**Air-sprung electric deburring spindle for robots**

**Who needs it**
- A firm that rents robot finishing cells to foundries. The robot takes flash and burrs off cast aluminium wheels.
- Castings vary, so the tool must yield to the work. Units run three shifts, change sites often and get knocked.

**What it must do**
- Drive burs with 6 mm shanks, up to 50 g, with 500 W at up to 30,000 rpm.
- Enter wheel windows with a 40 mm body, at least 80 mm deep.
- Yield 7 mm along its axis and 5° in every sideways direction.
- Let air at 0.5 to 7 bar set the contact force at the collet: 8 to 110 N along, 2 to 34 N across. Neither movement should change the other's force.
- Return to centre within 0.3 mm sideways.
- Survive the bur slipping off an edge at full pressure, many times a shift.

**Limits**
- Mass: 4 kg, for robots of 6 kg payload.
- Room: 320 mm long, 140 mm wide and 140 mm high, without cable and hoses.
- Aluminium dust, 5 to 40 °C.
- Rotor balanced to ISO 21940, G 2.5. Motor case earthed to IEC 60204-1.

**Must fit**
- Robot adapter: four M6 threads, 107 mm across the spindle by 16 mm along it, with the spindle axis 60 mm above.
- Cell supply: three-phase converter, 220 V, through a four-pole plug with a 17 mm shell; 6 mm air hoses.

**Service**
- The renter's workshop changes the motor with hand tools, without re-teaching the robot. Bearings are replaceable.

**Volume and maker**
- 600 a year.
- The maker builds robot tools. It has sheet metal, welding, milling, turning, grinding, printing and assembly, and buys castings, mouldings, forgings, extrusions, heat treatment and coatings.

**Design reasoning**

## What the collet feels

At 7 bar the air sets work loads of 110 N along the spindle and 37 N across it, both at the collet; weight and friction add to them. 500 W at 30,000 rpm is 0.16 N m, or 53 N at the edge of a 6 mm bur, so the spindle yields sideways before it stalls. At a 12 mm head it is only 27 N, so the motor can be overloaded first; the air pressure for wide burs has to be worked out.

The hardest case is the slip. At 7 bar the air drives the floating mass through 7 mm: 110 N × 7 mm = 0.77 J, and about 0.9 J with the tool pointing down.

## A motor inside its own suspension

A slide behind the motor is the simple layout. The motor is 255 mm from collet to tail; the fittings and the float bring that to 279 mm. A guide as long as the one I need, 41 mm, takes it to 320 mm before the cylinder has end walls. So the suspension goes round the motor, in a housing 102 mm in diameter and 86 mm long.

A sleeve slides in the housing, and the motor hangs in it on a gimbal. A ball joint would also tilt, but would need a separate key against the motor's torque. The gimbal's pins carry it anyway.

The pivot sits at the motor's estimated centre of mass, 122 mm behind the collet face. The motor weighs about 1.7 kg, so each 10 mm of offset would add 0.17 N m of droop, while the air holds only 0.30 N m at 0.5 bar. Five degrees move the collet 10.6 mm.

## Two forces from one air port

One set of pistons pressing on the motor's flange could give both forces. Eight 5 mm pistons have 157 mm², which gives 8 to 110 N. Used for centring as well, they would give only 8.5 N at the collet. Sized for 34 N across in every direction, they would push 475 N along.

So there are two sets on one 58 mm circle. Eight hollow 5 mm pistons push the sleeve forward from a fixed cylinder ring. Air passes through them to eight 10.4 mm pistons in the sleeve, each giving 59.5 N at 7 bar. These stop on a seat ring, so a tilted flange lifts only those on one side: 59.5 N × 75.8 mm / 122 mm = 37 N. Between those directions the lever sum falls to 70 mm and the force to 34.1 N. Pistons of 10 mm would take stock seals, but give only 31.6 N there.

The 5 mm pistons are lapped to 0.01 mm of play and have no sliding seal. Their leakage leaves through two breathers underneath. The centring pistons have light lip seals, with about 0.7 N of drag (estimate) against 4.2 N of air at 0.5 bar.

## Sliding without sticking

The sleeve is hard-anodised 6061, 76 mm in diameter and 41 mm long, in a ground 100Cr6 liner. Its 0.05 mm of play shrinks to 0.025 mm at 50 °C: 11 × 10⁻⁶ × 76 × 30. A side force loads the sleeve's two ends with 3.8 and 2.8 times itself, so at a friction of 0.1 it adds about 0.65 of itself to the axial force. A longer sleeve would help, but lengthens the housing.

A 4 mm dowel at 35 mm radius keys the sleeve. At 0.32 N m of peak torque it carries 9 N.

## Catching the slip

A polyurethane foam ring, 75 × 65 × 5 mm, stops the sleeve at the front. I estimate 1.2 kN over about 2 mm, against 3 kN on metal. The gimbal ring carries the motor's share, at most 1.1 kN, and sees about 110 MPa at its pin holes; with a metal stop it would see more than 200 MPa.

The ring also sinks by up to 0.25 mm at rest (estimate), depending on pressure. The tool point is therefore taught with the air on.

## Spindle in a 40 mm barrel

The stainless barrel takes a bought 34 mm stator. The two-pole rotor drives the shaft directly; a gearbox would add length and gain nothing at this speed. The rotor comes on a hub that slides off, so the bearings can be changed.

Two 10 × 26 × 8 angular contact bearings stand back to back at the nose, and an 8 × 22 × 7 bearing slides in the rear seat under a 30 N wave washer. With 37 N at the collet, the front pair carries 54 N and the rear bearing 17 N. The shaft's 8.95 mm thread relief sees 1.85 N m / 70 mm³ = 26 MPa.

G 2.5 at 30,000 rpm allows 0.8 µm. On a rotor of about 0.27 kg that is 0.2 g mm, or 0.1 in each plane. Two brass rings with trim holes give the planes.

The collet is an ER11 for 6 mm shanks, in a 22 mm nut.

## Holding the motor so that it can be swapped

A steel carrier with a slit collar grips the barrel. A shoulder on the barrel meets the rear of the carrier's flange: it sets the tool point and takes the forward shock. A key in one slit limits rearward slip to 0.2 mm.

## Keeping dust out

A rigid seal cannot follow 7 mm and 5°. A silicone bellows with a 0.5 mm wall closes each end. At the nose, cooling air passes round the front bearings in eight ducts and leaves partly through four holes and partly all round the shaft, against the dust.

## Making 600 a year

Housing parts are turned from 6061 bar and tube, then milled, drilled and anodised. Castings would need tooling and still need every bore machined. The liner, the pistons and the seat ring are hardened and ground. Bores that must agree are finished in one holding. The foot's constant section is milled on edge. Only the boots and the centring pistons' seals need moulds; the foam ring needs a steel-rule die.

Motor, bearings, collet, seals, fittings, plug and screws are bought.

## Cable, hoses and earth

The force-setting hose joins the fixed housing, so it does not pull on the motor. The cable and the cooling hose join the tail, whose end swings 11.6 mm, and need a free loop. The earth core ends on the rear bearing seat, and a second lead bonds the anodised tail cover.

## Assembly and service

The rotor is balanced, then goes into the barrel from the front; its rear bearing follows from behind. The sleeve is built up with pistons, seat ring and gimbal; the motor slides in from behind and is clamped. This cartridge enters the rear shell, the front shell closes over it, and boots and plates follow.

To change the motor, the plates, boots and front shell come off, then the clamp and key.

## Check against the brief

- **500 W, 30,000 rpm, 220 V:** met by the motor's rating; cooling and grease life to be tested.
- **6 mm burs, 50 g:** shank met; running with the bur to be tested.
- **40 mm body, 80 mm deep:** met, 89 mm from the collet face to the boot.
- **7 mm and 5°:** met by the geometry. At full tilt the barrel clears the sleeve and the cylinder ring by only 0.25 mm, before play, so contact during a slip is to be tested.
- **8 to 110 N along:** missed upright, and at 0.5 bar also with the spindle level; otherwise to be tested at the collet. The air gives it, but with the spindle level the floating weight alone rubs with about 2 N (20 N × 0.1), so 0.5 bar takes about 10 N to press in until the sleeve rolls on balls, as below. Upright, about 2 kg of floating mass adds or takes 20 N, and lifting it needs 1.25 bar. Will the buyer take at least 28 N pointing down and at most 90 N pointing up, each made worse by the weight of the ball guide's races?
- **2 to 34 N across:** missed at 0.5 bar, and at 7 bar on the way back, at least between the eight best directions. The air gives 34.1 N there and 37 N in the best directions. Friction adds about 17 % going out and takes some coming back (estimate); the seals' drag alone takes 0.7 N × 70 mm / 122 mm = 0.4 N, so the force is to be tested both ways. At 0.5 bar, drag and boots raise the full-tilt force to about 4 N. Will the buyer take 4 N at the light end, and less than 34 N on the way back?
- **Independent forces:** met for the air forces only while the spindle is straight. At full tilt, 110 N parallel to the housing takes 110 N × 10.6 mm / 122 mm = 9.6 N off the side force; will the buyer take that? Missed for friction too, since side load drags on the slide. The sleeve must roll on caged balls instead; their hardened races, their weight and their load in a slip have to be worked out. So has the housing, which can hardly widen: its radius is 51 mm, and the adapter's screws stand 53.5 mm off the axis.
- **Centre within 0.3 mm:** 0.25 mm worked out at 20 °C (sleeve 0.17, pistons 0.045, gimbal 0.035), and up to 0.29 mm at 5 °C, where the sleeve has more play; to be tested. At 0.5 bar, 0.30 N m / 133 mm = 2.3 N on the tail tips the motor, so the pull of cable and hose has to be worked out first.
- **Slip at full pressure:** to be tested, above all the foam's life.
- **Three shifts, site changes, knocks:** not shown; a knock's load on barrel, gimbal and foot has to be worked out, and wear tested.
- **4 kg:** met at about 3.2 kg with the sliding sleeve; to be weighed with the ball guide.
- **320 × 140 × 140 mm:** met, 280 × 120 × 128 mm including float, with 12 mm of height left should the ball guide widen the housing.
- **Adapter:** met in its sizes, 107 × 16 mm with the axis 60 mm above. The slip loads it hardest: 1.2 kN × 60 mm / 16 mm puts about 4.5 kN on one pair of M6 screws, against 790 N from both work loads together. The adapter's threads must hold that.
- **Plug and hoses:** met, with a 17 mm shell, four pins and 6 mm push-in elbows.
- **Dust, 5 to 40 °C:** to be tested.
- **G 2.5:** each rotor is balanced to it without collet and nut; with them fitted, to be tested.
- **Earthing:** provided; resistance to be tested.
- **Motor change:** hand tools suffice; return of the tool point to be tested.
- **Bearings:** replaceable, but the rotor must be balanced again.
- **600 a year:** suits turning, milling and grinding. Honing the 16 anodised bores of each unit, 9,600 a year, is not among the maker's processes and has to be bought or set up. Each set of centring pistons is ground to its own unit, so single pistons cannot be swapped between units.

## Open points

The model that follows still has the sliding sleeve. Its release waits for all of these:

- the ball guide
- the buyer's three answers on force
- the sums and tests named above

design.py (build123d, millimetres) builds the pieces and their assembly, and ends with product, the parts list, where each made piece names the folder of its shop programs. Its other words: bodies: what moves as one, the first standing still; joins: how the copies of a body hold; joints: a tree, each at 0 in the pose drawn; holds_by: the pair that keeps a setting, or hand, or load; stops: copies that meet at the end of a range; followers: pushed along until they touch; cables: drawn only; order: each copy with the way it comes from, and how far; show: about six seconds of the product at work; stands: false if it is held, hung or bolted down; mounted: what a wall, door or bench holds; slings: cloth or cord fast to two bodies; in_place: wound, tied or threaded where it sits; yearly: how many are made in a year; spec: the ratings, loads, sizes and flows of such a product; drives: what moves each axis; tools: tool points with their payload. Part 1 of 3:

FILE: design.py
"""Floating electric deburring spindle: a 40 mm motor that slides 7 mm and tilts 5 degrees against air.

The motor hangs in a gimbal inside a sliding sleeve. Eight pistons push the sleeve forward, and eight
more, which ride in it, centre the motor: end force and side force are each set by the one air port.

Round pieces are built about z, which becomes the product's x; their x points up. Outlines are
corners (diameter, z) or (diameter, z, chamfer). Names that end in _X are places along the product.
"""
import math

from build123d import *


# ---- Axes
AXIS_HEIGHT = 60
PIVOT_X = 22  # at the motor's centre of mass
TRAVEL = 7
TILT = 5

# ---- Edges and fits
SEAM, EDGE, LEAD = 0.2, 0.3, 0.5
LAPPED, SLIP, RUN, BOND = 0.01, 0.02, 0.05, 0.04  # play on the diameter
PILOT = 0.1  # play of a cover's spigot
FINE = 1  # pitch of the threaded rings
RELIEF = 1.6  # width of their run-out grooves
PITCH = {3: 0.5, 4: 0.7, 5: 0.8, 6: 1, 10: 1}
CLEAR = {3: 3.4, 4: 4.5, 5: 5.5, 6: 6.6}
COUNTERBORE = {3: 6, 4: 7.5, 5: 9.5}
DOWEL_D, DOWEL_L, DOWEL_DEPTH = 3, 8, 5  # ISO 8734
DOWEL_TIGHT, DOWEL_LOOSE = DOWEL_D - SLIP, DOWEL_D + SLIP
SUNK_HEAD_D, SUNK = 6.72, 0.3  # an ISO 10642 M3 head, and how far it lies under the face
DRILL_POINT = 0.3  # its height, in diameters

# ---- Housing
HOUSING_D = 102
FRONT_PLATE_L, FRONT_SHELL_L, REAR_SHELL_L, REAR_PLATE_L = 7, 39, 35, 5
FRONT_SHELL_X = FRONT_PLATE_L
REAR_SHELL_X = FRONT_SHELL_X + FRONT_SHELL_L
REAR_PLATE_X = REAR_SHELL_X + REAR_SHELL_L
FRONT_CHAMFER, REAR_CHAMFER = 2, 1
PLATE_BORE = 76
RIM_SEAT_D, RIM_GAP = 82, 1.2  # room in which a plate squeezes its boot's rim
FRONT_SPIGOT, REAR_RECESS = 1.5, 2.5
PLATE_SCREWS, PLATE_SCREW_PCD, BUTTON_BORE = 6, 89, 8
FRONT_SINK, FRONT_TAP, REAR_SINK, REAR_TAP = 3, 7.5, 2.4, 6.5
SHELL_SCREWS, SHELL_SCREW_PCD, SHELL_SCREW_ANGLE, SHELL_SINK, SHELL_TAP = 6, 92, 30, 6.5, 8
SHELL_DOWEL_ANGLE = 60
SHELL_BORE, FRONT_LIP_BORE, FRONT_LIP_L, REAR_LIP_BORE, REAR_LIP_L = 80, 65, 6, 66, 2
BREATHER_Z, BREATHER_ANGLES, BREATHER_L, BREATHER_TAP, BREATHER_WAY = 4, (150, 210), 4, 5, 3  # let out the air that passes the pistons
PORT_X, PORT_FLAT_L, PORT_FLAT_DEPTH = 67, 13, 1
PORT_M, PORT_TAP, PORT_BORE = 5, 5.5, 2.5  # M5 air port
PORT_RELIEF_D, PORT_RELIEF_W, PORT_RAMP = 80.8, 2.6, 1  # lets the rear O-ring pass the port's edge

# ---- Foot
FOOT_L, FOOT_W, FOOT_EAR = 120, 33, 10
FOOT_X = REAR_SHELL_X + REAR_SHELL_L / 2
FOOT_HOLES = (16, 107)  # four M6 to the robot's adapter
SADDLE_W, SADDLE_FILLET = 84, 6.5
SADDLE_H, SADDLE_D, FOOT_FLAT_DEPTH = 21, 102.4, 1.5
FOOT_SCREWS, FOOT_SINK, FOOT_TAP = (20, 17), 5.1, 7.8
FOOT_SEAT = AXIS_HEIGHT - HOUSING_D / 2 + FOOT_FLAT_DEPTH

# ---- Float: the sleeve slides in a liner, and its hollow pistons in the fixed cylinder ring
SLEEVE_X = FRONT_SHELL_X + FRONT_LIP_L
SLEEVE_D, SLEEVE_L, SLEEVE_BORE, CUP_D, CUP_L = 76, 41, 46, 69, 25
GREASE_D, GREASE_Z = 75.4, (13, 31)  # a store of grease between the sleeve's two lands
BUFFER_D, BUFFER_T = 75, 5  # the front stop: it catches the sleeve when the bur slips off the work, and spares the gimbal
BUFFER_Z, BUFFER_PILOT, BUFFER_ROOM_D = FRONT_LIP_L - BUFFER_T, 1, 77  # its seat in the front shell, and the room into which the sleeve follows it
NOTCH_W, NOTCH_DEPTH = 6, 1.5  # in the sleeve's front rim: air passes the buffer to the breathers
RING_X, RING_BORE = SLEEVE_X + SLEEVE_L + TRAVEL, 50
RING_L = REAR_PLATE_X - REAR_RECESS - REAR_LIP_L - RING_X
LINER_L = RING_X - SLEEVE_X - PILOT
GALLERY_Z, GALLERY_D, GALLERY_W = 8, 78, 7
GALLERY_SEAL, GALLERY_GROOVE_D, GALLERY_GROOVE_W, GALLERY_SEAL_SPAN = (77, 1.5), 77.5, 2, 10.6
PISTONS, PISTON_PCD, PISTON_D = 8, 58, 5  # 157 mm2: 8 to 110 N at 0.05 to 0.7 MPa
PISTON_ANGLE = 180 / PISTONS
PISTON_L, PISTON_LAND, PISTON_STEM_D, PISTON_WAY = 14.5, 3, 4.2, 1.6  # the land is lapped and greased, and has no seal to drag
PISTON_HEAD_D, PISTON_HEAD_L, PISTON_NECK_D = 7.5, 1, 6  # the neck has play in the sleeve, so that each piston finds its own bore
PISTON_SEAL, PISTON_GROOVE_D, PISTON_GROOVE_W = (4.2, 1), 4.3, 1.3  # on the neck; it does not slide
CLIP_GROOVE_D, CLIP_D, CLIP_T, CLIP_ROOM = 3.2, 7, 0.6, 1  # DIN 6799; it keeps the neck in the sleeve
CYLINDER_DEPTH, FEED_Z, FEED_D = 12, 10.5, 2
COAT_ROOM, REAM_STOCK = 0.02, 0.2  # a cylinder is reamed so much over, closed by hard anodising, and honed to size
SLEEVE_LAND_D, NECK_HOLE_D = SLEEVE_D - RUN - COAT_ROOM, PISTON_NECK_D + COAT_ROOM  # before hard anodising; the lands are then polished to size
SPIN_PIN_D, SPIN_PIN_L, SPIN_PIN_R, SPIN_PIN_TAIL = 4, 30, 35, 1.5  # ISO 8734; it keys sleeve and cylinder ring to the rear shell
SPIN_PIN_X = RING_X + RING_L + SPIN_PIN_TAIL - SPIN_PIN_L
SPIN_SLOT_W, SPIN_SLOT_R, SPIN_SLOT_Z = SPIN_PIN_D + RUN, SPIN_PIN_R - SPIN_PIN_D / 2 - SEAM, SPIN_PIN_X - TRAVEL - SLEEVE_X

# ---- Centring: pistons in the sleeve stop on its seat ring, so that only those on one side press a tilted flange
CENTRING_D, CENTRING_L, CENTRING_LEAD = 10.4, 8, 0.25  # 59 N each and 34 to 37 N at the collet at 0.7 MPa, wherever the float stands; a wider lead-in would cut the cup's wall
TIP_D, TIP_CROWN, TIP_HOLE = 4, 10, 4.5
CUP_SEAL_BORE, CUP_SEAL_L, CUP_SEAL_OVER, CUP_GROOVE_W, CUP_GROOVE_Z = 6.4, 2, 0.4, 2.5, 4.3  # a light lip seal: about 0.7 N of drag, against 4.2 N of air at 0.05 MPa
SEAT_L, SEAT_SCREWS, SEAT_SCREW_ANGLE, SEAT_SCREW_TAP = 3, 4, 45, 6.5
SEAT_X = SLEEVE_X + CUP_L - SEAT_L
PISTON_X = SLEEVE_X + CUP_L + CYLINDER_DEPTH

# ---- Gimbal and carrier, measured from the pivot
GIMBAL_L, GIMBAL_VENT_D, GIMBAL_VENT_PCD = 7.5, 4, 60
GIMBAL_PIN_D, TILT_PIN_L, LEAN_PIN_L, GIMBAL_PIN_PULL = 4, 14, 12, (2, 4)  # pull dowels and their thread; each is shut in at both ends
BALL_D, BALL_L = 50, 14
FLANGE_D, FLANGE_Z, FLANGE_FLAT_D = 66, 10.3, 63  # beyond the flat, a cone lies on the seat ring at full tilt
CENTRING_STROKE = SEAT_X - PIVOT_X - FLANGE_Z
TIP_L = SEAT_L + CENTRING_STROKE  # a set is ground, within 0.01, to the gap from the flange to the cup's floor in its own unit, so that the motor centres without slack
CLAMP_D, CLAMP_BORE, CLAMP_L, CLAMP_SLIT = 58, 43, 8, 1.6
CLAMP_X = PIVOT_X - BALL_L / 2 - CLAMP_L
PINCH_R, PINCH_SEAT, PINCH_TAP = 25, 5, 8
FINGERS, FINGER_GAP = 4, 3.1  # the carrier's slit collar
KEY_W, KEY_L, KEY_DEPTH = 3, 10, 1.8  # DIN 6885 A; it clocks the barrel in a slit, whose end keeps it from slipping rearward
KEY_X, KEY_SEAT_W = CLAMP_X + CLAMP_L - SEAM - KEY_L / 2, KEY_W - SLIP  # P9: the key sits tight in the barrel

# ---- Boots
BOOT_L, BOOT_BORE = 16.5, 39.6
BOOT_WALL = 0.5  # of 40 Shore A: the pair adds about 1 N at the collet at full tilt, and 0.5 N at full float
BOOT_RIM_D, BOOT_RIM_T = 81.6, 1.5
SKIRT_D, SKIRT_Z, SKIRT_R = 75, 8.2, 2
FOLD_D, FOLD_Z, FOLD_R = 62, 11.3, 1.3
CREASE_D, CREASE_Z, CREASE_R = 51.5, 2.8, 1.2  # the deep crease between them, which unrolls
COLLAR_D, COLLAR_Z, BOOT_NECK_D, LIP_D, LIP_T = 45.2, 12.6, 44.4, 46.2, 1.5
GARTER_D, GARTER_COIL, GARTER_WIRE, GARTER_TURNS = 49, 2.4, 0.5, 120
GARTER_Z = COLLAR_Z + GARTER_COIL / 2
FRONT_BOOT_X = FRONT_SHELL_X - FRONT_SPIGOT
REAR_BOOT_X = REAR_PLATE_X - REAR_RECESS

# ---- Motor case
BARREL_X, BARREL_D, BARREL_L = -65.5, 40, 163
SHOULDER_D, SHOULDER_L = 43, 2.5  # behind the carrier's flange: it sets the tool point, and holds the motor when the float snaps forward
SHOULDER_Z = PIVOT_X + FLANGE_Z - BARREL_X
NOSE_L, NOSE_GAP, NOSE_HOLE_D, NOSE_HOLE_ANGLE = 4, 0.3, 1.8, -8  # the gap stays open, so that the ring clamps the bearings
NOSE_THREAD, NOSE_BORE, NOSE_SPIGOT, NOSE_HOLE_L, OUTLET_D, OUTLET_ANGLES = 28, 20, 0.7, 3, 2, (60, 120, 240, 300)
PLENUM_D, PLENUM_L, CURTAIN_FEEDS, CURTAIN_GROOVE_W = 37, 3, 8, 2  # air fills the room before the bearings, and leaves all round the shaft
DUCTS, DUCT_D, DUCT_PCD, DUCT_GROOVE_D, DUCT_GROOVE_W, DUCT_GROOVE_X = 8, 3.2, 33.4, 36, 4, -28  # wide, so that both sides of the bearings have one pressure
THROAT_D, WINDING_ROOM_D = 22, 32
HOLDER_SPIGOT, HOLDER_COLLAR, HOLDER_PILOT, HOLDER_RECESS_D, HOLDER_RECESS_L = 26, 3, 4, 17, 2.5
COLLAR_X = BARREL_X + BARREL_L
HOLDER_X = COLLAR_X - HOLDER_SPIGOT
HOLDER_L = HOLDER_SPIGOT + HOLDER_COLLAR + HOLDER_PILOT
HOLDER_SCREW_X, HOLDER_SCREW_TAP, HOLDER_ANGLE = 86, 6.5, 120
WAY_D, WAY_ANGLES = 3.5, (90, 150, 210, 270)  # for air
SOCKET_R, CHANNEL_W, CHANNEL_R, BAY_W, BAY_R, BAY_L = 13.2, 5, 12.5, 17, 10.5, 14  # the stator's leads and their socket are laid in from the side
TAIL_X = COLLAR_X + HOLDER_COLLAR
TAIL_D, TAIL_L = 39.5, 54.5
TAIL_END_X = TAIL_X + TAIL_L
TAIL_WALL, TAIL_SCREWS, TAIL_SCREW_PCD, TAIL_SCREW_ANGLE, TAIL_SINK, TAIL_TAP = 8, 3, 28, 60, 3.5, 9.5
TAIL_PORT_AT, GLAND_AT, GLAND_M = (12, -2.5), (-3.5, 2), 10
EARTH_AT, TAIL_EARTH_AT, EARTH_TAP = (-4, 0), (-3, -10.5), 5.5  # on the bearing seat, and inside the tail cover

# ---- Bearings, stator and rotor
FRONT_BEARING, REAR_BEARING = (10, 26, 8), (8, 22, 7)  # 7000C and 708C: bore, outside, width
BEARING_X, SPACER_L = -56.5, 8
SPACER_X = BEARING_X + FRONT_BEARING[2]
LOCKNUT_X = SPACER_X + SPACER_L + FRONT_BEARING[2]
INNER_ABUT_D, OUTER_ABUT_D = 14, 22
LOCKNUT_D, LOCKNUT_L, LOCKNUT_AF, LOCKNUT_PITCH = 16, 7, 14, 0.75
STATOR_X, STATOR_D, STATOR_BORE, STACK_L, SLOTS = 10, 34, 17, 50, 6
SLOT_IN_D, SLOT_OUT_D, TOOTH_W, SLOT_MOUTH = 19, 26, 3.6, 1.5
COIL_HEAD_D, COIL_HEAD_L, COIL_SLEEVE_D, COIL_SLEEVE_L = 28, 7, 30, 8.5  # 1 of insulation and 1 of air part the coils from the barrel
ROTOR_D, MAGNET_D, HUB_D, ROTOR_SEAT_D = 16.2, 15.4, 11, 9  # the magnet comes on a hub, which slides off for a change of bearings
HUB_COLLAR_D, HUB_COLLAR_L, DRIVE_PIN_D = 12, 3, 2
HUB_X, HUB_L = STATOR_X - HUB_COLLAR_L, HUB_COLLAR_L + STACK_L + 0.5
DRIVE_PIN_X = HUB_X + HUB_COLLAR_L / 2
BALANCE_D, BALANCE_L, BALANCE_NECK_D, BALANCE_PILOT = 15, 6, 12, 4.5
TRIM_HOLES, TRIM_D, TRIM_DEPTH = 6, 2.5, 1  # for a pin spanner; balancing deepens them on the heavy side, by up to 0.3 g mm each
FRONT_BALANCE_X = LOCKNUT_X + LOCKNUT_L
REAR_BALANCE_X = HUB_X + HUB_L
REAR_BEARING_X = HOLDER_X + 1
WAVE_OD, WAVE_ID, WAVE_T, WAVE_HIGH = 21.6, 17.8, 0.3, 1.2  # as fitted; 2.06 high when free
WAVE_PRESSES = 0.3  # it is drawn so far into the bearing's outer ring
HOLDER_BORE_L = REAR_BEARING_X + REAR_BEARING[2] + WAVE_HIGH - HOLDER_X

# ---- Shaft nose, with the seat and nut cone of an ER11 collet (ISO 15488)
COLLET_X, COLLET_D, COLLET_L, COLLET_BORE = -100, 11.5, 18, 6
COLLET_CONE_L, COLLET_GROOVE_D, COLLET_GROOVE_W, COLLET_SLITS, COLLET_SLIT = 2.5, 9.5, 2.2, 6, 0.3
ER_GAUGE, ER_TAPER, ER_CONE = 11, 8, 30
SHAFT_X = COLLET_X + 6.5
SHAFT_L = REAR_BEARING_X + REAR_BEARING[2] + 1 - SHAFT_X
SHAFT_THREAD, SHAFT_COLLAR_D, HEX_AF, HEX_X, HEX_L = 18, 19.5, 17, -76, 6
SHANK_ROOM_D, SHANK_ROOM_L = 7.2, 26  # the taper runs out into it
NUT_D, NUT_L, NUT_CHAMFER, NUT_AF, NUT_FLAT_L, NUT_ANGLE = 22, 17, 2, 20, 13, 90
NUT_X = COLLET_X + 0.5
NUT_LIP_D, NUT_LIP_OFF, NUT_LIP_Z, NUT_LIP_T = 11.6, 0.5, 2.9, 0.6  # an eccentric lip: the collet's head passes it off centre, and is pulled out by it
NUT_RECESS_D, NUT_RECESS_W = 13, 0.9  # room for the head to pass
NUT_TRIM_R, NUT_TRIM_D, NUT_TRIM_DEPTH = 7.5, 1.5, 2.2  # a hole that balances the lip
HEX_ANGLE = 12

# ---- Bought fittings
ELBOW_TUBE, ELBOW_ORIFICE, ELBOW_THREAD_L, ELBOW_HEX, ELBOW_HEX_H = 6, 2.5, 4, 8, 5.5
ELBOW_AXIS_H, ELBOW_REACH, ELBOW_KNEE_D, ELBOW_STEP_D, ELBOW_BODY_D = 11.5, 17, 8, 9.6, 11.5
ELBOW_STEPS = (2.2, 5, 14, 15.3)  # from the stud's axis: step, body, metal ring, release collar
ELBOW_SLEEVES, ELBOW_SLEEVE_L = (9, 7.6), 4  # ring in body, collar in ring
ELBOW_RIB_W, ELBOW_RIB_H = 1.4, 0.4  # along the knee's back
FLOAT_ELBOW_ANGLE, COOLING_ELBOW_ANGLE = 22, 90
GLAND_THREAD_L, GLAND_AF, GLAND_HEX_H, GLAND_H = 6, 12, 4, 17
SOCKET_W, SOCKET_T, SOCKET_FLANGE, SOCKET_OUT, SOCKET_BARB = 10, 5, (12, 1.5), 3.5, 0.6
MATE_W, MATE_T, MATE_L, POLE_PITCH, PHASE_PLUG_L = 8, 3, 6, 2.5, 8
TAG_RING, TAG_T, TAG_BEND, TAG_TAIL, TAG_W = 5.5, 0.3, 4.5, 7.5, 3
CABLE_D, CORE_D = 5.6, 1.4
PLUG_L, PLUG_NOSE, PLUG_SHELL_D, PLUG_BODY_D, PLUG_PINS_PCD, PLUG_PIN_D, PLUG_PIN_L = 60, (14, 4), 18.5, 19.5, 6.5, 1.6, 12
PLUG_RING_Z, PLUG_RING_L, PLUG_RING_D, PLUG_RIB_D, PLUG_RIBS = 6, 15, 24, 26, 8
PLUG_NUT_L, PLUG_NUT_D, PLUG_NUT_AF, PLUG_COLLAR_L, PLUG_GROOVE_W, PLUG_NOTCH_W = 14, 23, 20, 3, 1.2, 1.5
PLUG_END, PLUG_RISE, PLUG_HEADING = (164.5, -64.5, 9.5), 26, 178
CABLE_LOOPS = [(203, -22, 45), (211, -45, 33), (205, -68, 21), (189, -84, 11), (163, -91, 4), (140, -83, 3), (123, -67, 3), (113, -43, 3), (112, -18, 3), (122, 9, 3),
               (145, 27, 3), (177, 31, 3), (204, 21, 3), (218, 2, 3), (222, -20, 3), (219, -40, 3), (208, -61, 3), (189, -74, 3), (167, -79, 3), (145, -73, 3),
               (128, -59, 5), (118, -39, 8), (116, -17, 9), (127, 6, 9), (150, 20, 9), (178, 20, 9), (202, 9, 9), (213, -12, 10), (212, -33, 10), (202, -53, 8), (186, -63, 4)]


def tan(degrees):
    return math.tan(math.radians(degrees))


def ball_d(d, off):
    """Diameter of a sphere at a distance from its centre."""
    return 2 * math.sqrt((d / 2) ** 2 - off**2)


def crown_h(d):
    """Height of a centring piston's crown at that diameter."""
    return TIP_CROWN - ball_d(2 * TIP_CROWN, d / 2) / 2


def relief_d(thread, pitch=FINE):
    """Diameter of the run-out groove behind an outside thread."""
    return thread - 1.4 * pitch


def drill_depth(m, tap_depth):
    """Depth of the core hole under a blind thread."""
    return tap_depth + 1.5 * PITCH[m]


COLLET_FACE_D = COLLET_D - 2 * COLLET_CONE_L * tan(ER_CONE)
TAPER_L = (ER_GAUGE - SHANK_ROOM_D) / 2 / tan(ER_TAPER)

# ---- Outlines of the turned pieces: (outside, inside), each from the front to the rear
POCKET_Z = FRONT_PLATE_L - FRONT_SPIGOT - RIM_GAP
FRONT_PLATE = ([(HOUSING_D, 0, FRONT_CHAMFER), (HOUSING_D, FRONT_PLATE_L, SEAM)],
               [(PLATE_BORE, 0, LEAD), (PLATE_BORE, POCKET_Z, EDGE), (RIM_SEAT_D, POCKET_Z), (RIM_SEAT_D, FRONT_PLATE_L, EDGE)])
REAR_SPIGOT = REAR_RECESS - RIM_GAP
REAR_PLATE = ([(RIM_SEAT_D - PILOT, -REAR_SPIGOT, EDGE), (RIM_SEAT_D - PILOT, 0), (HOUSING_D, 0, SEAM), (HOUSING_D, REAR_PLATE_L, REAR_CHAMFER)],
              [(PLATE_BORE, -REAR_SPIGOT, EDGE), (PLATE_BORE, REAR_PLATE_L, LEAD)])
FRONT_SHELL = ([(RIM_SEAT_D - PILOT, -FRONT_SPIGOT, EDGE), (RIM_SEAT_D - PILOT, 0), (HOUSING_D, 0, SEAM), (HOUSING_D, FRONT_SHELL_L, SEAM)],
               [(FRONT_LIP_BORE, -FRONT_SPIGOT, LEAD), (FRONT_LIP_BORE, BUFFER_Z, EDGE), (BUFFER_D, BUFFER_Z), (BUFFER_D, BUFFER_Z + BUFFER_PILOT, LEAD), (BUFFER_ROOM_D, BUFFER_Z + BUFFER_PILOT),
                (BUFFER_ROOM_D, FRONT_LIP_L, SEAM), (SHELL_BORE, FRONT_LIP_L), (SHELL_BORE, FRONT_SHELL_L, LEAD)])
RECESS_Z = REAR_SHELL_L - REAR_RECESS
REAR_SHELL = ([(HOUSING_D, 0, SEAM), (HOUSING_D, REAR_SHELL_L, SEAM)],
              [(SHELL_BORE + 1.4, 0), (SHELL_BORE, 2), (SHELL_BORE, RECESS_Z - REAR_LIP_L), (REAR_LIP_BORE, RECESS_Z - REAR_LIP_L, EDGE),  # the cone leads the O-rings in
               (REAR_LIP_BORE, RECESS_Z, LEAD), (RIM_SEAT_D, RECESS_Z), (RIM_SEAT_D, REAR_SHELL_L, EDGE)])
CYLINDER_RING = ([(SHELL_BORE - RUN, 0, EDGE), (SHELL_BORE - RUN, RING_L, LEAD)], [(RING_BORE, 0, EDGE), (RING_BORE, RING_L, 1)])
GALLERY_SEAL_Z = (GALLERY_Z - GALLERY_SEAL_SPAN / 2, GALLERY_Z + GALLERY_SEAL_SPAN / 2)
LINER = ([(SHELL_BORE - BOND, 0, LEAD), (SHELL_BORE - BOND, LINER_L, LEAD)], [(SLEEVE_D, 0, LEAD), (SLEEVE_D, LINER_L, EDGE)])
CLIP_Z = SLEEVE_L - CLIP_ROOM
PIVOT_SLEEVE = ([(SLEEVE_LAND_D, 0, LEAD), (SLEEVE_LAND_D, SLEEVE_L, LEAD)], [(CUP_D, 0, LEAD), (CUP_D, CUP_L), (SLEEVE_BORE, CUP_L, EDGE), (SLEEVE_BORE, CLIP_Z, EDGE), (CUP_D, CLIP_Z), (CUP_D, SLEEVE_L, SEAM)])
NECK_L = CLIP_Z - CUP_L - CYLINDER_DEPTH + PILOT
PISTON = ([(PISTON_HEAD_D, -PISTON_HEAD_L, SEAM), (PISTON_HEAD_D, 0), (PISTON_NECK_D - PILOT, 0), (PISTON_NECK_D - PILOT, NECK_L, SEAM), (PISTON_STEM_D, NECK_L),
           (PISTON_STEM_D, PISTON_L - PISTON_LAND), (PISTON_D - LAPPED, PISTON_L - PISTON_LAND), (PISTON_D - LAPPED, PISTON_L, SEAM)], [(PISTON_WAY, -PISTON_HEAD_L), (PISTON_WAY, PISTON_L)])
PISTON_GROOVE, CLIP_GROOVE = ((NECK_L - PISTON_GROOVE_W) / 2, (NECK_L + PISTON_GROOVE_W) / 2), (NECK_L, NECK_L + CLIP_T + RUN)
CENTRING_PISTON = ([(TIP_D, crown_h(TIP_D)), (TIP_D, TIP_L), (CENTRING_D - RUN, TIP_L, SEAM), (CENTRING_D - RUN, TIP_L + CENTRING_L, EDGE)], [(0, crown_h(TIP_D)), (0, TIP_L + CENTRING_L)])
CUP_GROOVE = (TIP_L + CUP_GROOVE_Z, TIP_L + CUP_GROOVE_Z + CUP_GROOVE_W)
SEAT_RING = ([(CUP_D - PILOT, 0, SEAM), (CUP_D - PILOT, SEAT_L, LEAD)], [(SLEEVE_BORE, 0, EDGE), (SLEEVE_BORE, SEAT_L, EDGE)])
GIMBAL_D = CUP_D - RUN
GIMBAL_RING = ([(CUP_D, -GIMBAL_L / 2), (CUP_D, GIMBAL_L / 2)], [(BALL_D + RUN, -GIMBAL_L / 2, EDGE), (BALL_D + RUN, GIMBAL_L / 2, EDGE)])
CARRIER_FRONT, BALL_END_D = CLAMP_X - PIVOT_X, ball_d(BALL_D, BALL_L / 2)
CARRIER = ([(CLAMP_BORE - SLIP, CARRIER_FRONT, EDGE), (CLAMP_BORE - SLIP, -BALL_L / 2), (BALL_END_D, -BALL_L / 2), (BALL_END_D, BALL_L / 2), (FLANGE_D, BALL_L / 2, EDGE),
            (FLANGE_D, FLANGE_Z - (FLANGE_D - FLANGE_FLAT_D) / 2 * tan(TILT)), (FLANGE_FLAT_D, FLANGE_Z)], [(BARREL_D, CARRIER_FRONT, LEAD), (BARREL_D, FLANGE_Z, LEAD)])
CLAMPING_RING = ([(CLAMP_D, 0, EDGE), (CLAMP_D, CLAMP_L, EDGE)], [(CLAMP_BORE, 0, EDGE), (CLAMP_BORE, CLAMP_L, EDGE)])
BEARING_Z, LOCKNUT_Z, DUCT_Z, STATOR_Z = (x - BARREL_X for x in (BEARING_X, LOCKNUT_X, DUCT_GROOVE_X, STATOR_X))
DUCT_L = DUCT_Z - DUCT_GROOVE_W / 4
BARREL = ([(BARREL_D - SLIP, 0, EDGE), (BARREL_D - SLIP, SHOULDER_Z), (SHOULDER_D, SHOULDER_Z, SEAM), (SHOULDER_D, SHOULDER_Z + SHOULDER_L, SEAM),
           (BARREL_D - SLIP, SHOULDER_Z + SHOULDER_L), (BARREL_D - SLIP, BARREL_L, SEAM)],
          [(PLENUM_D, 0), (PLENUM_D, PLENUM_L), (NOSE_THREAD, PLENUM_L), (NOSE_THREAD, BEARING_Z), (FRONT_BEARING[1], BEARING_Z, EDGE), (FRONT_BEARING[1], LOCKNUT_Z), (THROAT_D, LOCKNUT_Z),
           (THROAT_D, DUCT_Z), (WINDING_ROOM_D, DUCT_Z), (WINDING_ROOM_D, STATOR_Z, EDGE), (STATOR_D, STATOR_Z), (STATOR_D, BARREL_L, LEAD)])
NOSE_TIP_D = FRONT_BEARING[1] - 0.5
NOSE_RING = ([(BARREL_D - SLIP, -NOSE_L, LEAD), (BARREL_D - SLIP, -NOSE_GAP), (PLENUM_D - PILOT, -NOSE_GAP), (PLENUM_D - PILOT, NOSE_SPIGOT, EDGE),
              (NOSE_THREAD, NOSE_SPIGOT), (NOSE_THREAD, BEARING_Z - 1.5, LEAD), (NOSE_TIP_D, BEARING_Z - 1.5), (NOSE_TIP_D, BEARING_Z, SEAM)],
             [(NOSE_BORE, -NOSE_L, EDGE), (NOSE_BORE, 0), (OUTER_ABUT_D, 0), (OUTER_ABUT_D, BEARING_Z)])
HEX_Z, JOURNAL_Z, THREAD_Z, NECK_Z, REAR_THREAD_Z, STEP_Z = (x - SHAFT_X for x in (HEX_X, BEARING_X, LOCKNUT_X, FRONT_BALANCE_X - 0.5, REAR_BALANCE_X + BALANCE_PILOT - 0.5, REAR_BEARING_X - 1))
JOURNAL_OVER = 0.005  # k5 in the bearings' inner rings, and H5 round the rear one, which slides
SHAFT = ([(SHAFT_THREAD, 0, 0.7), (SHAFT_THREAD, HEX_Z), (SHAFT_COLLAR_D, HEX_Z, EDGE), (SHAFT_COLLAR_D, JOURNAL_Z - 2, EDGE), (INNER_ABUT_D, JOURNAL_Z - 2), (INNER_ABUT_D, JOURNAL_Z),
          (FRONT_BEARING[0] + JOURNAL_OVER, JOURNAL_Z), (FRONT_BEARING[0] + JOURNAL_OVER, THREAD_Z), (FRONT_BEARING[0], THREAD_Z), (FRONT_BEARING[0], NECK_Z - 0.6), (ROTOR_SEAT_D - SLIP, NECK_Z),
          (ROTOR_SEAT_D - SLIP, REAR_THREAD_Z), (ROTOR_SEAT_D, REAR_THREAD_Z), (ROTOR_SEAT_D, STEP_Z - 0.5), (REAR_BEARING[0] + JOURNAL_OVER, STEP_Z), (REAR_BEARING[0] + JOURNAL_OVER, SHAFT_L, LEAD)],
         [(ER_GAUGE, 0), (SHANK_ROOM_D, TAPER_L), (SHANK_ROOM_D, SHANK_ROOM_L), (0, SHANK_ROOM_L), (0, SHAFT_L)])
SHAFT_RELIEF_W, CENTRE_D = 1.3, 3.5
SHAFT_THREADS = ((FRONT_BEARING[0], THREAD_Z, NECK_Z), (ROTOR_SEAT_D, REAR_THREAD_Z, STEP_Z))  # size, middle of the relief, free end
NUT_MOUTH_D = COLLET_FACE_D + 2 * (NUT_X - COLLET_X) * tan(ER_CONE)
NUT_CONE_L = NUT_LIP_Z - NUT_RECESS_W
NUT_FLOOR_Z = NUT_LIP_Z + NUT_LIP_T  # it leaves 2.5 before the shaft, and closing the collet by 0.5 takes 2.2
NUT_THROAT_D = NUT_LIP_D - 2 * NUT_LIP_OFF - EDGE  # as turned, before the lip is milled
COLLET_NUT = ([(NUT_D, 0, NUT_CHAMFER), (NUT_D, NUT_L, EDGE)],
              [(NUT_MOUTH_D, 0), (NUT_MOUTH_D + 2 * NUT_CONE_L * tan(ER_CONE), NUT_CONE_L), (NUT_RECESS_D, NUT_CONE_L), (NUT_RECESS_D, NUT_LIP_Z),
               (NUT_THROAT_D, NUT_LIP_Z), (NUT_THROAT_D, NUT_FLOOR_Z), (SHAFT_THREAD, NUT_FLOOR_Z), (SHAFT_THREAD, NUT_L)])
INNER_SPACER = ([(INNER_ABUT_D, 0, SEAM), (INNER_ABUT_D, SPACER_L, SEAM)], [(FRONT_BEARING[0] + RUN, 0, EDGE), (FRONT_BEARING[0] + RUN, SPACER_L, EDGE)])
OUTER_SPACER = ([(FRONT_BEARING[1] - RUN, 0, EDGE), (FRONT_BEARING[1] - RUN, SPACER_L, EDGE)], [(OUTER_ABUT_D, 0, SEAM), (OUTER_ABUT_D, SPACER_L, SEAM)])
LOCKNUT = ([(LOCKNUT_D, 0, (LOCKNUT_D - INNER_ABUT_D) / 2), (LOCKNUT_D, LOCKNUT_L, EDGE)], [(FRONT_BEARING[0], 0), (FRONT_BEARING[0], LOCKNUT_L)])
FRONT_BALANCE_L, REAR_BALANCE_L = HUB_X - FRONT_BALANCE_X, REAR_BEARING_X - REAR_BALANCE_X
FRONT_BALANCE = ([(BALANCE_NECK_D, 0, EDGE), (BALANCE_NECK_D, FRONT_BALANCE_L - BALANCE_L), (BALANCE_D, FRONT_BALANCE_L - BALANCE_L, EDGE), (BALANCE_D, FRONT_BALANCE_L, EDGE)],
                 [(ROTOR_SEAT_D, 0, EDGE), (ROTOR_SEAT_D, FRONT_BALANCE_L)])
REAR_BALANCE = ([(BALANCE_D, 0, EDGE), (BALANCE_D, BALANCE_L, EDGE), (BALANCE_NECK_D, BALANCE_L), (BALANCE_NECK_D, REAR_BALANCE_L, EDGE)],
                [(ROTOR_SEAT_D, 0, EDGE), (ROTOR_SEAT_D, REAR_BALANCE_L)])
HOLDER_TAIL_Z = HOLDER_SPIGOT + HOLDER_COLLAR
BEARING_SEAT = ([(STATOR_D - LAPPED, 0, LEAD), (STATOR_D - LAPPED, HOLDER_SPIGOT), (BARREL_D - SLIP, HOLDER_SPIGOT, SEAM), (BARREL_D - SLIP, HOLDER_TAIL_Z, EDGE), (STATOR_D - RUN, HOLDER_TAIL_Z), (STATOR_D - RUN, HOLDER_L, LEAD)],
                [(REAR_BEARING[1] + JOURNAL_OVER, 0, EDGE), (REAR_BEARING[1] + JOURNAL_OVER, HOLDER_BORE_L), (HOLDER_RECESS_D, HOLDER_BORE_L), (HOLDER_RECESS_D, HOLDER_BORE_L + HOLDER_RECESS_L), (0, HOLDER_BORE_L + HOLDER_RECESS_L), (0, HOLDER_L)])
TAIL_COVER = ([(TAIL_D, 0, SEAM), (TAIL_D, TAIL_L, EDGE)], [(STATOR_D, 0, LEAD), (STATOR_D, TAIL_L - TAIL_WALL), (0, TAIL_L - TAIL_WALL), (0, TAIL_L)])


def contours(outside, inside):
    """Both sides of an outline as points (diameter, z), with the chamfers cut."""
    ring = [*outside, *reversed(inside)]
    cut = []
    for i, (d, z, *size) in enumerate(ring):
        here = Vector(d / 2, z)
        ends = [here + (Vector(n[0] / 2, n[1]) - here).normalized() * size[0] for n in (ring[i - 1], ring[(i + 1) % len(ring)])] if size else [here]
        cut.append([(2 * p.X, p.Y) for p in ends])
    return sum(cut[:len(outside)], []), sum(cut[len(outside):], [])[::-1]


def half_section(outside, inside):
    """The sketch that is revolved about z."""
    out, bore = contours(outside, inside)
    with BuildSketch(Plane.XZ) as section:
        Polygon(*[(d / 2, z) for d, z in out + bore[::-1]], align=None)
    return section.sketch


def band(inner_d, outer_d, z0, z1):
    """The half section of a plain ring or groove."""
    return half_section([(outer_d, z0), (outer_d, z1)], [(inner_d, z0), (inner_d, z1)])


def radial(angle, r, z):
    """A place on a round piece, with its z pointing outward."""
    return Rot(0, 0, angle) * Pos(r, 0, z) * Rot(0, 90, 0)


def spaced(count, start=0):
    """Angles spaced evenly all round."""
    return [start + 360 * i / count for i in range(count)]


def circle(pcd, count, start=0):
    """Points (x, y) on a pitch circle."""
    return [(pcd / 2 * math.cos(a), pcd / 2 * math.sin(a)) for a in map(math.radians, spaced(count, start))]


def grid(size):
    """The corners (x, y) of a rectangle about the origin."""
    return [(i * size[0] / 2, j * size[1] / 2) for i, j in ((1, 1), (-1, 1), (-1, -1), (1, -1))]


UP = (Align.CENTER, Align.CENTER, Align.MIN)
DOWN = (Align.CENTER, Align.CENTER, Align.MAX)
FRONT_FACE = Rot(180, 0, 0)  # holes that enter at z = 0


def blind(d, depth):
    """A hole downward from each of the present locations."""
    Cylinder(d / 2, depth, align=DOWN, mode=Mode.SUBTRACT)


def drilled(d, depth):
    """A blind hole that ends in the drill's point."""
    blind(d, depth)
    with Locations((0, 0, -depth)):
        Cone(0, d / 2, DRILL_POINT * d, align=DOWN, mode=Mode.SUBTRACT)


def tapped(m, depth):
    """A blind thread with its core hole."""
    blind(m, depth)
    blind(m - PITCH[m], drill_depth(m, depth))


def cylinder_bore(d, lead):
    """A piston's bore, with its lead-in; the reamer stops short of the floor."""
    blind(d + COAT_ROOM, CYLINDER_DEPTH - LEAD)
    CounterSinkHole((d - REAM_STOCK) / 2, d / 2 + lead, CYLINDER_DEPTH, counter_sink_angle=90)


def trim_holes(z):
    """The places of a balance ring's holes."""
    return [radial(angle, BALANCE_D / 2, z) for angle in spaced(TRIM_HOLES)]


PLATE_HOLES = circle(PLATE_SCREW_PCD, PLATE_SCREWS)
SHELL_HOLES = circle(SHELL_SCREW_PCD, SHELL_SCREWS, SHELL_SCREW_ANGLE)
SHELL_DOWEL = circle(SHELL_SCREW_PCD, 1, SHELL_DOWEL_ANGLE)
CYLINDERS = circle(PISTON_PCD, PISTONS, PISTON_ANGLE)
SEAT_HOLES = circle(PISTON_PCD, SEAT_SCREWS, SEAT_SCREW_ANGLE)
GIMBAL_VENTS = circle(GIMBAL_VENT_PCD, 4, 45)
TAIL_HOLES = circle(TAIL_SCREW_PCD, TAIL_SCREWS, TAIL_SCREW_ANGLE)
OUTLETS = [circle(DUCT_PCD, 1, angle)[0] for angle in OUTLET_ANGLES]
WAYS = [circle(TAIL_SCREW_PCD, 1, angle)[0] for angle in WAY_ANGLES]
NOSE_HOLES = [radial(angle, BARREL_D / 2, -NOSE_L / 2) for angle in (0, 180)]
CURTAIN_HOLES = [radial(angle, relief_d(NOSE_THREAD) / 2, NOSE_SPIGOT + CURTAIN_GROOVE_W / 2) for angle in spaced(CURTAIN_FEEDS, 180 / CURTAIN_FEEDS)]
CURTAIN_HOLE_L = (NOSE_THREAD - OUTER_ABUT_D) / 2
BREATHERS = [radial(angle, HOUSING_D / 2, BREATHER_Z) for angle in BREATHER_ANGLES]
BREATHER_WAY_L = (HOUSING_D - BUFFER_ROOM_D) / 2 + 1
LEAN_ANGLES, TILT_ANGLES = spaced(2), spaced(2, 90)
PLUG_PINS = circle(PLUG_PINS_PCD, 4)
PISTON_ANGLES, HOLDER_ANGLES = spaced(PISTONS, PISTON_ANGLE), spaced(TAIL_SCREWS, TAIL_SCREW_ANGLE)
PORT_R, FOOT_FLAT_R = HOUSING_D / 2 - PORT_FLAT_DEPTH, HOUSING_D / 2 - FOOT_FLAT_DEPTH
PORT_Z, FOOT_Z = PORT_X - REAR_SHELL_X, FOOT_X - REAR_SHELL_X
PORT_RELIEF = [(SHELL_BORE, PORT_Z - PORT_RELIEF_W / 2 - PORT_RAMP), (PORT_RELIEF_D, PORT_Z - PORT_RELIEF_W / 2), (PORT_RELIEF_D, PORT_Z + PORT_RELIEF_W / 2), (SHELL_BORE, PORT_Z + PORT_RELIEF_W / 2 + PORT_RAMP)]
PORT_DEPTH, FEED_DEPTH = PORT_R - SHELL_BORE / 2 + 1, (SHELL_BORE - PISTON_PCD) / 2


# ---- Housing


def make_front_plate():
    with BuildPart() as plate:
        revolve(half_section(*FRONT_PLATE), axis=Axis.Z)
        with Locations(FRONT_FACE), Locations(*PLATE_HOLES):
            CounterBoreHole(CLEAR[4] / 2, BUTTON_BORE / 2, FRONT_SINK)
    return plate.part


def make_rear_plate():
    with BuildPart() as plate:
        revolve(half_section(*REAR_PLATE), axis=Axis.Z)
        with Locations((0, 0, REAR_PLATE_L)), Locations(*PLATE_HOLES):
            CounterBoreHole(CLEAR[4] / 2, BUTTON_BORE / 2, REAR_SINK)
    return plate.part


def make_front_shell():
    with BuildPart() as shell:
        revolve(half_section(*FRONT_SHELL), axis=Axis.Z)
        with Locations(FRONT_FACE), Locations(*PLATE_HOLES):
            tapped(4, FRONT_TAP)
        with Locations((0, 0, FRONT_SHELL_L)):
            with Locations(*SHELL_HOLES):
                tapped(4, SHELL_TAP)
            with Locations(*SHELL_DOWEL):
                blind(DOWEL_LOOSE, DOWEL_DEPTH)
        with Locations(*BREATHERS):
            tapped(PORT_M, BREATHER_TAP)
            blind(BREATHER_WAY, BREATHER_WAY_L)
    return shell.part


def make_rear_shell():
    with BuildPart() as shell:
        revolve(half_section(*REAR_SHELL), axis=Axis.Z)
        revolve(half_section(PORT_RELIEF, [(0, PORT_RELIEF[0][1]), (0, PORT_RELIEF[-1][1])]), axis=Axis.Z, mode=Mode.SUBTRACT)
        with BuildSketch(Plane.XY.offset(RECESS_Z)):  # notch for the anti-spin pin's tail
            SlotCenterPoint((REAR_LIP_BORE / 2, 0), (SPIN_PIN_R, 0), SPIN_SLOT_W)
        extrude(amount=-REAR_LIP_L, mode=Mode.SUBTRACT)
        with Locations(radial(0, PORT_R, PORT_Z)):  # air port on its flat
            Box(PORT_FLAT_L, HOUSING_D, 2 * PORT_FLAT_DEPTH, align=UP, mode=Mode.SUBTRACT)
            tapped(PORT_M, PORT_TAP)
            blind(PORT_BORE, PORT_DEPTH)
        with Locations(radial(180, FOOT_FLAT_R, FOOT_Z)):  # flat for the foot
            Box(2 * REAR_SHELL_L, HOUSING_D, 2 * FOOT_FLAT_DEPTH, align=UP, mode=Mode.SUBTRACT)
            blind(DOWEL_LOOSE, DOWEL_DEPTH)
            with GridLocations(*FOOT_SCREWS, 2, 2):
                tapped(5, FOOT_TAP)
        with Locations((0, 0, REAR_SHELL_L)):
            with Locations(*SHELL_HOLES):
                CounterBoreHole(CLEAR[4] / 2, COUNTERBORE[4] / 2, SHELL_SINK)
            with Locations(*PLATE_HOLES):
                tapped(4, REAR_TAP)
        with Locations(*SHELL_DOWEL), Locations(FRONT_FACE):
            blind(DOWEL_TIGHT, DOWEL_DEPTH)
    return shell.part


def foot_section():
    """The foot across the spindle: two ears and the saddle."""
    with BuildSketch(Plane.YZ) as section:
        Rectangle(FOOT_L, FOOT_EAR, align=(Align.CENTER, Align.MIN))
        Rectangle(SADDLE_W, SADDLE_H, align=(Align.CENTER, Align.MIN))
        fillet([v for v in section.vertices() if math.isclose(abs(v.X), SADDLE_W / 2) and math.isclose(v.Y, FOOT_EAR)], SADDLE_FILLET)
        with Locations((0, AXIS_HEIGHT)):
            Circle(SADDLE_D / 2, mode=Mode.SUBTRACT)
        Rectangle(SADDLE_W / 2, FOOT_SEAT, align=(Align.CENTER, Align.MIN))
    return section.sketch


def make_foot():
    with BuildPart() as foot:
        extrude(foot_section(), amount=FOOT_W / 2, both=True)
        with GridLocations(*FOOT_HOLES, 2, 2):
            Hole(CLEAR[6] / 2)
        with Locations(FRONT_FACE), GridLocations(*FOOT_SCREWS, 2, 2):
            CounterBoreHole(CLEAR[5] / 2, COUNTERBORE[5] / 2, FOOT_SINK)
        Hole(DOWEL_TIGHT / 2)
    return foot.part


def tangent(a, b):
    """Where a wall leaves one bend and meets the next; a bend is (r, z, radius), and a hollow one has a negative radius."""
    gap = Vector(b[:2]) - Vector(a[:2])
    normal = gap.normalized().rotate(Axis.Z, -math.degrees(math.acos((a[2] - b[2]) / gap.length)))
    return [Vector(r, z) + normal * radius for r, z, radius in (a, b)]


def bellows(inset):
    """The half section of all that lies within the boot's outer face, or within one so far inside it."""
    bends = [(SKIRT_D / 2 - SKIRT_R, SKIRT_Z - SKIRT_R, SKIRT_R - inset), (CREASE_D / 2 + CREASE_R, CREASE_Z + CREASE_R, -CREASE_R - inset), (FOLD_D / 2 - FOLD_R, FOLD_Z - FOLD_R, FOLD_R - inset)]
    skirt_r, face_z = SKIRT_D / 2 - inset, FOLD_Z - inset
    runs = [((skirt_r, 0), (skirt_r, bends[0][1])), tangent(*bends[:2]), tangent(*bends[1:]), ((bends[2][0], face_z), (BOOT_BORE / 2, face_z))]
    with BuildSketch(Plane.XZ) as section:
        with BuildLine():
            walls = [Line(*run) for run in runs]
            for wall, following in zip(walls, walls[1:]):
                TangentArc(wall @ 1, following @ 0, tangent=wall % 1)
            Polyline(walls[-1] @ 1, (BOOT_BORE / 2, 0), walls[0] @ 0)
        make_face()
    return section.sketch


def make_boot():
    collar = [(COLLAR_D, FOLD_Z), (COLLAR_D, COLLAR_Z), (BOOT_NECK_D, COLLAR_Z), (BOOT_NECK_D, BOOT_L - LIP_T), (LIP_D, BOOT_L - LIP_T), (LIP_D, BOOT_L), (BOOT_BORE, BOOT_L), (BOOT_BORE, FOLD_Z)]
    with BuildPart() as boot:
        revolve(bellows(0), axis=Axis.Z)
        revolve(bellows(BOOT_WALL), axis=Axis.Z, mode=Mode.SUBTRACT)
        revolve(band(SKIRT_D, BOOT_RIM_D, 0, BOOT_RIM_T), axis=Axis.Z)
        with BuildSketch(Plane.XZ) as section:
            Polygon(*[(d / 2, z) for d, z in collar], align=None)
            for (d, z), radius in {(COLLAR_D, COLLAR_Z): EDGE, (LIP_D, BOOT_L - LIP_T): 0.6, (LIP_D, BOOT_L): 0.8}.items():
                fillet(section.vertices().sort_by_distance((d / 2, z, 0))[0], radius)
        revolve(axis=Axis.Z)
    return boot.part


# ---- Float


def make_cylinder_ring():
    with BuildPart() as ring:
        revolve(half_section(*CYLINDER_RING), axis=Axis.Z)
        revolve(band(GALLERY_D, HOUSING_D, GALLERY_Z - GALLERY_W / 2, GALLERY_Z + GALLERY_W / 2), axis=Axis.Z, mode=Mode.SUBTRACT)
        for z in GALLERY_SEAL_Z:
            revolve(band(GALLERY_GROOVE_D, HOUSING_D, z - GALLERY_GROOVE_W / 2, z + GALLERY_GROOVE_W / 2), axis=Axis.Z, mode=Mode.SUBTRACT)
        with Locations(FRONT_FACE):
            with Locations(*CYLINDERS):
                cylinder_bore(PISTON_D, SEAM)
            with Locations((SPIN_PIN_R, 0)):
                Hole((SPIN_PIN_D - SLIP) / 2)
        with Locations(*[radial(angle, SHELL_BORE / 2, FEED_Z) for angle in PISTON_ANGLES]):
            blind(FEED_D, FEED_DEPTH)
    return ring.part


def make_liner():
    with BuildPart() as liner:
        revolve(half_section(*LINER), axis=Axis.Z)
    return liner.part


def make_buffer():
    with BuildPart() as buffer:
        with BuildSketch():
            Circle(BUFFER_D / 2)
            Circle(FRONT_LIP_BORE / 2, mode=Mode.SUBTRACT)
        extrude(amount=BUFFER_T)
    return buffer.part

def make_pivot_sleeve():
    with BuildPart() as sleeve:
        revolve(half_section(*PIVOT_SLEEVE), axis=Axis.Z)
        revolve(band(GREASE_D, SHELL_BORE, *GREASE_Z), axis=Axis.Z, mode=Mode.SUBTRACT)
        with Locations(Pos(0, 0, CUP_L) * FRONT_FACE):
            with Locations(*CYLINDERS):
                cylinder_bore(CENTRING_D, CENTRING_LEAD)
                with Locations((0, 0, -CYLINDER_DEPTH)):
                    CounterSinkHole(NECK_HOLE_D / 2, PISTON_NECK_D / 2 + EDGE, CYLINDER_DEPTH, counter_sink_angle=90)
            with Locations(*SEAT_HOLES):
                tapped(3, SEAT_SCREW_TAP)
        with Locations(*[radial(angle, SLEEVE_D / 2, PIVOT_X - SLEEVE_X) for angle in LEAN_ANGLES]):
            blind(GIMBAL_PIN_D - SLIP, SLEEVE_D - CUP_D)
        with BuildSketch(Plane.YZ.offset(SPIN_SLOT_R)):  # keyway for the anti-spin pin, with a flared mouth
            SlotCenterPoint((0, SLEEVE_L), (0, SPIN_SLOT_Z), SPIN_SLOT_W)
            with Locations((0, SLEEVE_L)):
                RegularPolygon(SPIN_SLOT_W / 2 + LEAD, 4)
        extrude(amount=SLEEVE_D, mode=Mode.SUBTRACT)
        with Locations(*[Rot(0, 0, angle) for angle in BREATHER_ANGLES]):  # a notch at each breather
            Box(SLEEVE_D, NOTCH_W, NOTCH_DEPTH, align=(Align.MIN, Align.CENTER, Align.MIN), mode=Mode.SUBTRACT)
    return sleeve.part


def make_piston():
    """Air passes through it to the centring piston ahead, and holds its head on the floor of that one's bore."""
    with BuildPart() as piston:
        revolve(half_section(*PISTON), axis=Axis.Z)
        revolve(band(PISTON_GROOVE_D, PISTON_HEAD_D, *PISTON_GROOVE), axis=Axis.Z, mode=Mode.SUBTRACT)
        revolve(band(CLIP_GROOVE_D, PISTON_HEAD_D, *CLIP_GROOVE), axis=Axis.Z, mode=Mode.SUBTRACT)
    return piston.part


def make_centring_piston():
    with BuildPart() as piston:
        with Locations((0, 0, TIP_CROWN)):
            Sphere(TIP_CROWN)
        Cylinder(TIP_CROWN, crown_h(TIP_D), align=UP, mode=Mode.INTERSECT)
        revolve(half_section(*CENTRING_PISTON), axis=Axis.Z)
        revolve(band(CUP_SEAL_BORE, 2 * CENTRING_D, *CUP_GROOVE), axis=Axis.Z, mode=Mode.SUBTRACT)
    return piston.part


def make_seat_ring():
    with BuildPart() as ring:
        revolve(half_section(*SEAT_RING), axis=Axis.Z)
        with Locations(*CYLINDERS):
            Hole(TIP_HOLE / 2)
        with Locations(FRONT_FACE), Locations(*SEAT_HOLES):
            CounterSinkHole(CLEAR[3] / 2, SUNK_HEAD_D / 2 + SUNK, counter_sink_angle=90)
    return ring.part


def make_gimbal_ring():
    """Its spherical rim centres it in the sleeve, and its bore centres the carrier's ball; the pins turn in it, greased."""
    with BuildPart() as ring:
        revolve(half_section(*GIMBAL_RING), axis=Axis.Z)
        Sphere(GIMBAL_D / 2, rotation=(0, 0, 45), mode=Mode.INTERSECT)
        with Locations(*[radial(angle, CUP_D / 2, 0) for angle in LEAN_ANGLES + TILT_ANGLES]):
            blind(GIMBAL_PIN_D + SLIP, CUP_D - BALL_D)
        with Locations(*GIMBAL_VENTS):  # air passes as the sleeve slides
            Hole(GIMBAL_VENT_D / 2)
    return ring.part


def make_carrier():
    with BuildPart() as carrier:
        revolve(half_section(*CARRIER), axis=Axis.Z)
        with BuildSketch(Plane.XZ):  # the ball
            with BuildLine():
                arc = ThreePointArc((BALL_END_D / 2, -BALL_L / 2), (BALL_D / 2, 0), (BALL_END_D / 2, BALL_L / 2))
                Line(arc @ 0, arc @ 1)
            make_face()
        revolve(axis=Axis.Z)
        with Locations((0, 0, CARRIER_FRONT)), PolarLocations(BARREL_D / 2, FINGERS):
            Box(CLAMP_BORE - BARREL_D + 1, FINGER_GAP, CLAMP_L, align=UP, mode=Mode.SUBTRACT)
        with Locations(*[radial(angle, BALL_D / 2, 0) for angle in TILT_ANGLES]):
            blind(GIMBAL_PIN_D - SLIP, BALL_D - BARREL_D)
    return carrier.part


PINCH = Pos(-PINCH_R, PINCH_SEAT, CLAMP_L / 2) * Rot(-90, 0, 0)  # seat of the screw across the slit


def make_clamping_ring():
    """It draws the carrier's slit collar onto the barrel."""
    with BuildPart() as ring:
        revolve(half_section(*CLAMPING_RING), axis=Axis.Z)
        with BuildSketch(Plane(PINCH)):  # pocket that sinks the head
            SlotCenterPoint((-COUNTERBORE[3], 0), (0, 0), COUNTERBORE[3])
        extrude(amount=CLAMP_D, mode=Mode.SUBTRACT)
        with Locations(PINCH):
            blind(CLEAR[3], PINCH_SEAT)
            tapped(3, PINCH_SEAT + PINCH_TAP)
        with Locations((-PINCH_R, 0, 0)):
            Box(CLAMP_D / 2, CLAMP_SLIT, CLAMP_L, align=UP, mode=Mode.SUBTRACT)
    return ring.part


# ---- Spindle

KEY_SEAT = radial(0, BARREL_D / 2 - KEY_DEPTH, KEY_X - BARREL_X)


def make_barrel():
    with BuildPart() as barrel:
        revolve(half_section(*BARREL), axis=Axis.Z)
        revolve(band(0, NOSE_THREAD + SEAM, BEARING_Z - RELIEF, BEARING_Z), axis=Axis.Z, mode=Mode.SUBTRACT)
        revolve(band(0, DUCT_GROOVE_D, DUCT_Z - DUCT_GROOVE_W / 2, DUCT_Z + DUCT_GROOVE_W / 2), axis=Axis.Z, mode=Mode.SUBTRACT)
        with Locations(FRONT_FACE), PolarLocations(DUCT_PCD / 2, DUCTS, 45):  # cooling air passes round the front bearings
            drilled(DUCT_D, DUCT_L)
        with Locations(*[radial(angle, BARREL_D / 2 - SUNK, HOLDER_SCREW_X - BARREL_X) for angle in HOLDER_ANGLES]):
            CounterSinkHole(CLEAR[3] / 2, SUNK_HEAD_D / 2, BARREL_D - STATOR_D, counter_sink_angle=90)
        with BuildSketch(Plane(KEY_SEAT)):
            SlotOverall(KEY_L, KEY_SEAT_W)
        extrude(amount=KEY_W, mode=Mode.SUBTRACT)
    return barrel.part


def make_nose_ring():
    with BuildPart() as ring:
        revolve(half_section(*NOSE_RING), axis=Axis.Z)
        revolve(band(relief_d(NOSE_THREAD), BARREL_D, NOSE_SPIGOT, NOSE_SPIGOT + CURTAIN_GROOVE_W), axis=Axis.Z, mode=Mode.SUBTRACT)
        with Locations(*OUTLETS):
            Hole(OUTLET_D / 2)
        with Locations(*NOSE_HOLES):  # blind, for a pin spanner
            drilled(NOSE_HOLE_D, NOSE_HOLE_L)
        with Locations(*CURTAIN_HOLES):
            blind(NOSE_HOLE_D, CURTAIN_HOLE_L)
    return ring.part


DRIVE_PIN_HOLE = radial(0, ROTOR_SEAT_D / 2, DRIVE_PIN_X - SHAFT_X)


def make_shaft():
    with BuildPart() as shaft:
        revolve(half_section(*SHAFT), axis=Axis.Z)
        revolve(band(relief_d(SHAFT_THREAD), NUT_D, HEX_Z - RELIEF, HEX_Z), axis=Axis.Z, mode=Mode.SUBTRACT)
        for size, z, _ in SHAFT_THREADS:
            revolve(band(relief_d(size, LOCKNUT_PITCH), NUT_D, z - SHAFT_RELIEF_W / 2, z + SHAFT_RELIEF_W / 2), axis=Axis.Z, mode=Mode.SUBTRACT)
        with Locations(DRIVE_PIN_HOLE):
            Hole((DRIVE_PIN_D - SLIP) / 2)
        with BuildSketch(Plane.XY.offset(HEX_Z)):  # spanner flats
            Circle(NUT_D / 2)
            RegularPolygon(HEX_AF / 2, 6, major_radius=False, mode=Mode.SUBTRACT)
        extrude(amount=HEX_L, mode=Mode.SUBTRACT)
        with Locations((0, 0, SHAFT_L)):  # centre hole
            Cone(0, CENTRE_D / 2, CENTRE_D / 2 / tan(30), align=DOWN, mode=Mode.SUBTRACT)
    return shaft.part


def make_collet_nut():
    with BuildPart() as nut:
        revolve(half_section(*COLLET_NUT), axis=Axis.Z)
        revolve(band(0, SHAFT_THREAD + SEAM, NUT_FLOOR_Z, NUT_FLOOR_Z + RELIEF), axis=Axis.Z, mode=Mode.SUBTRACT)
        with Locations((NUT_LIP_OFF, 0, NUT_FLOOR_Z)):
            blind(NUT_LIP_D, NUT_LIP_T)
        with Locations((-NUT_TRIM_R, 0, NUT_FLOOR_Z)):
            drilled(NUT_TRIM_D, NUT_TRIM_DEPTH)
        with Locations((0, 0, NUT_L)), PolarLocations(NUT_AF / 2 + 1, 2):
            Box(2, NUT_D, NUT_FLAT_L, align=DOWN, mode=Mode.SUBTRACT)
    return nut.part


def make_inner_spacer():
    with BuildPart() as spacer:
        revolve(half_section(*INNER_SPACER), axis=Axis.Z)
    return spacer.part


def make_outer_spacer():
    with BuildPart() as spacer:
        revolve(half_section(*OUTER_SPACER), axis=Axis.Z)
    return spacer.part


LOCKNUT_FLAT_L = LOCKNUT_L / 2


def make_locknut():
    with BuildPart() as nut:
        revolve(half_section(*LOCKNUT), axis=Axis.Z)
        with Locations((0, 0, LOCKNUT_L)), PolarLocations(LOCKNUT_AF / 2 + 1, 2):
            Box(2, LOCKNUT_D, LOCKNUT_FLAT_L, align=DOWN, mode=Mode.SUBTRACT)
    return nut.part


FRONT_TRIM, REAR_TRIM = trim_holes(FRONT_BALANCE_L - BALANCE_L / 2), trim_holes(BALANCE_L / 2)
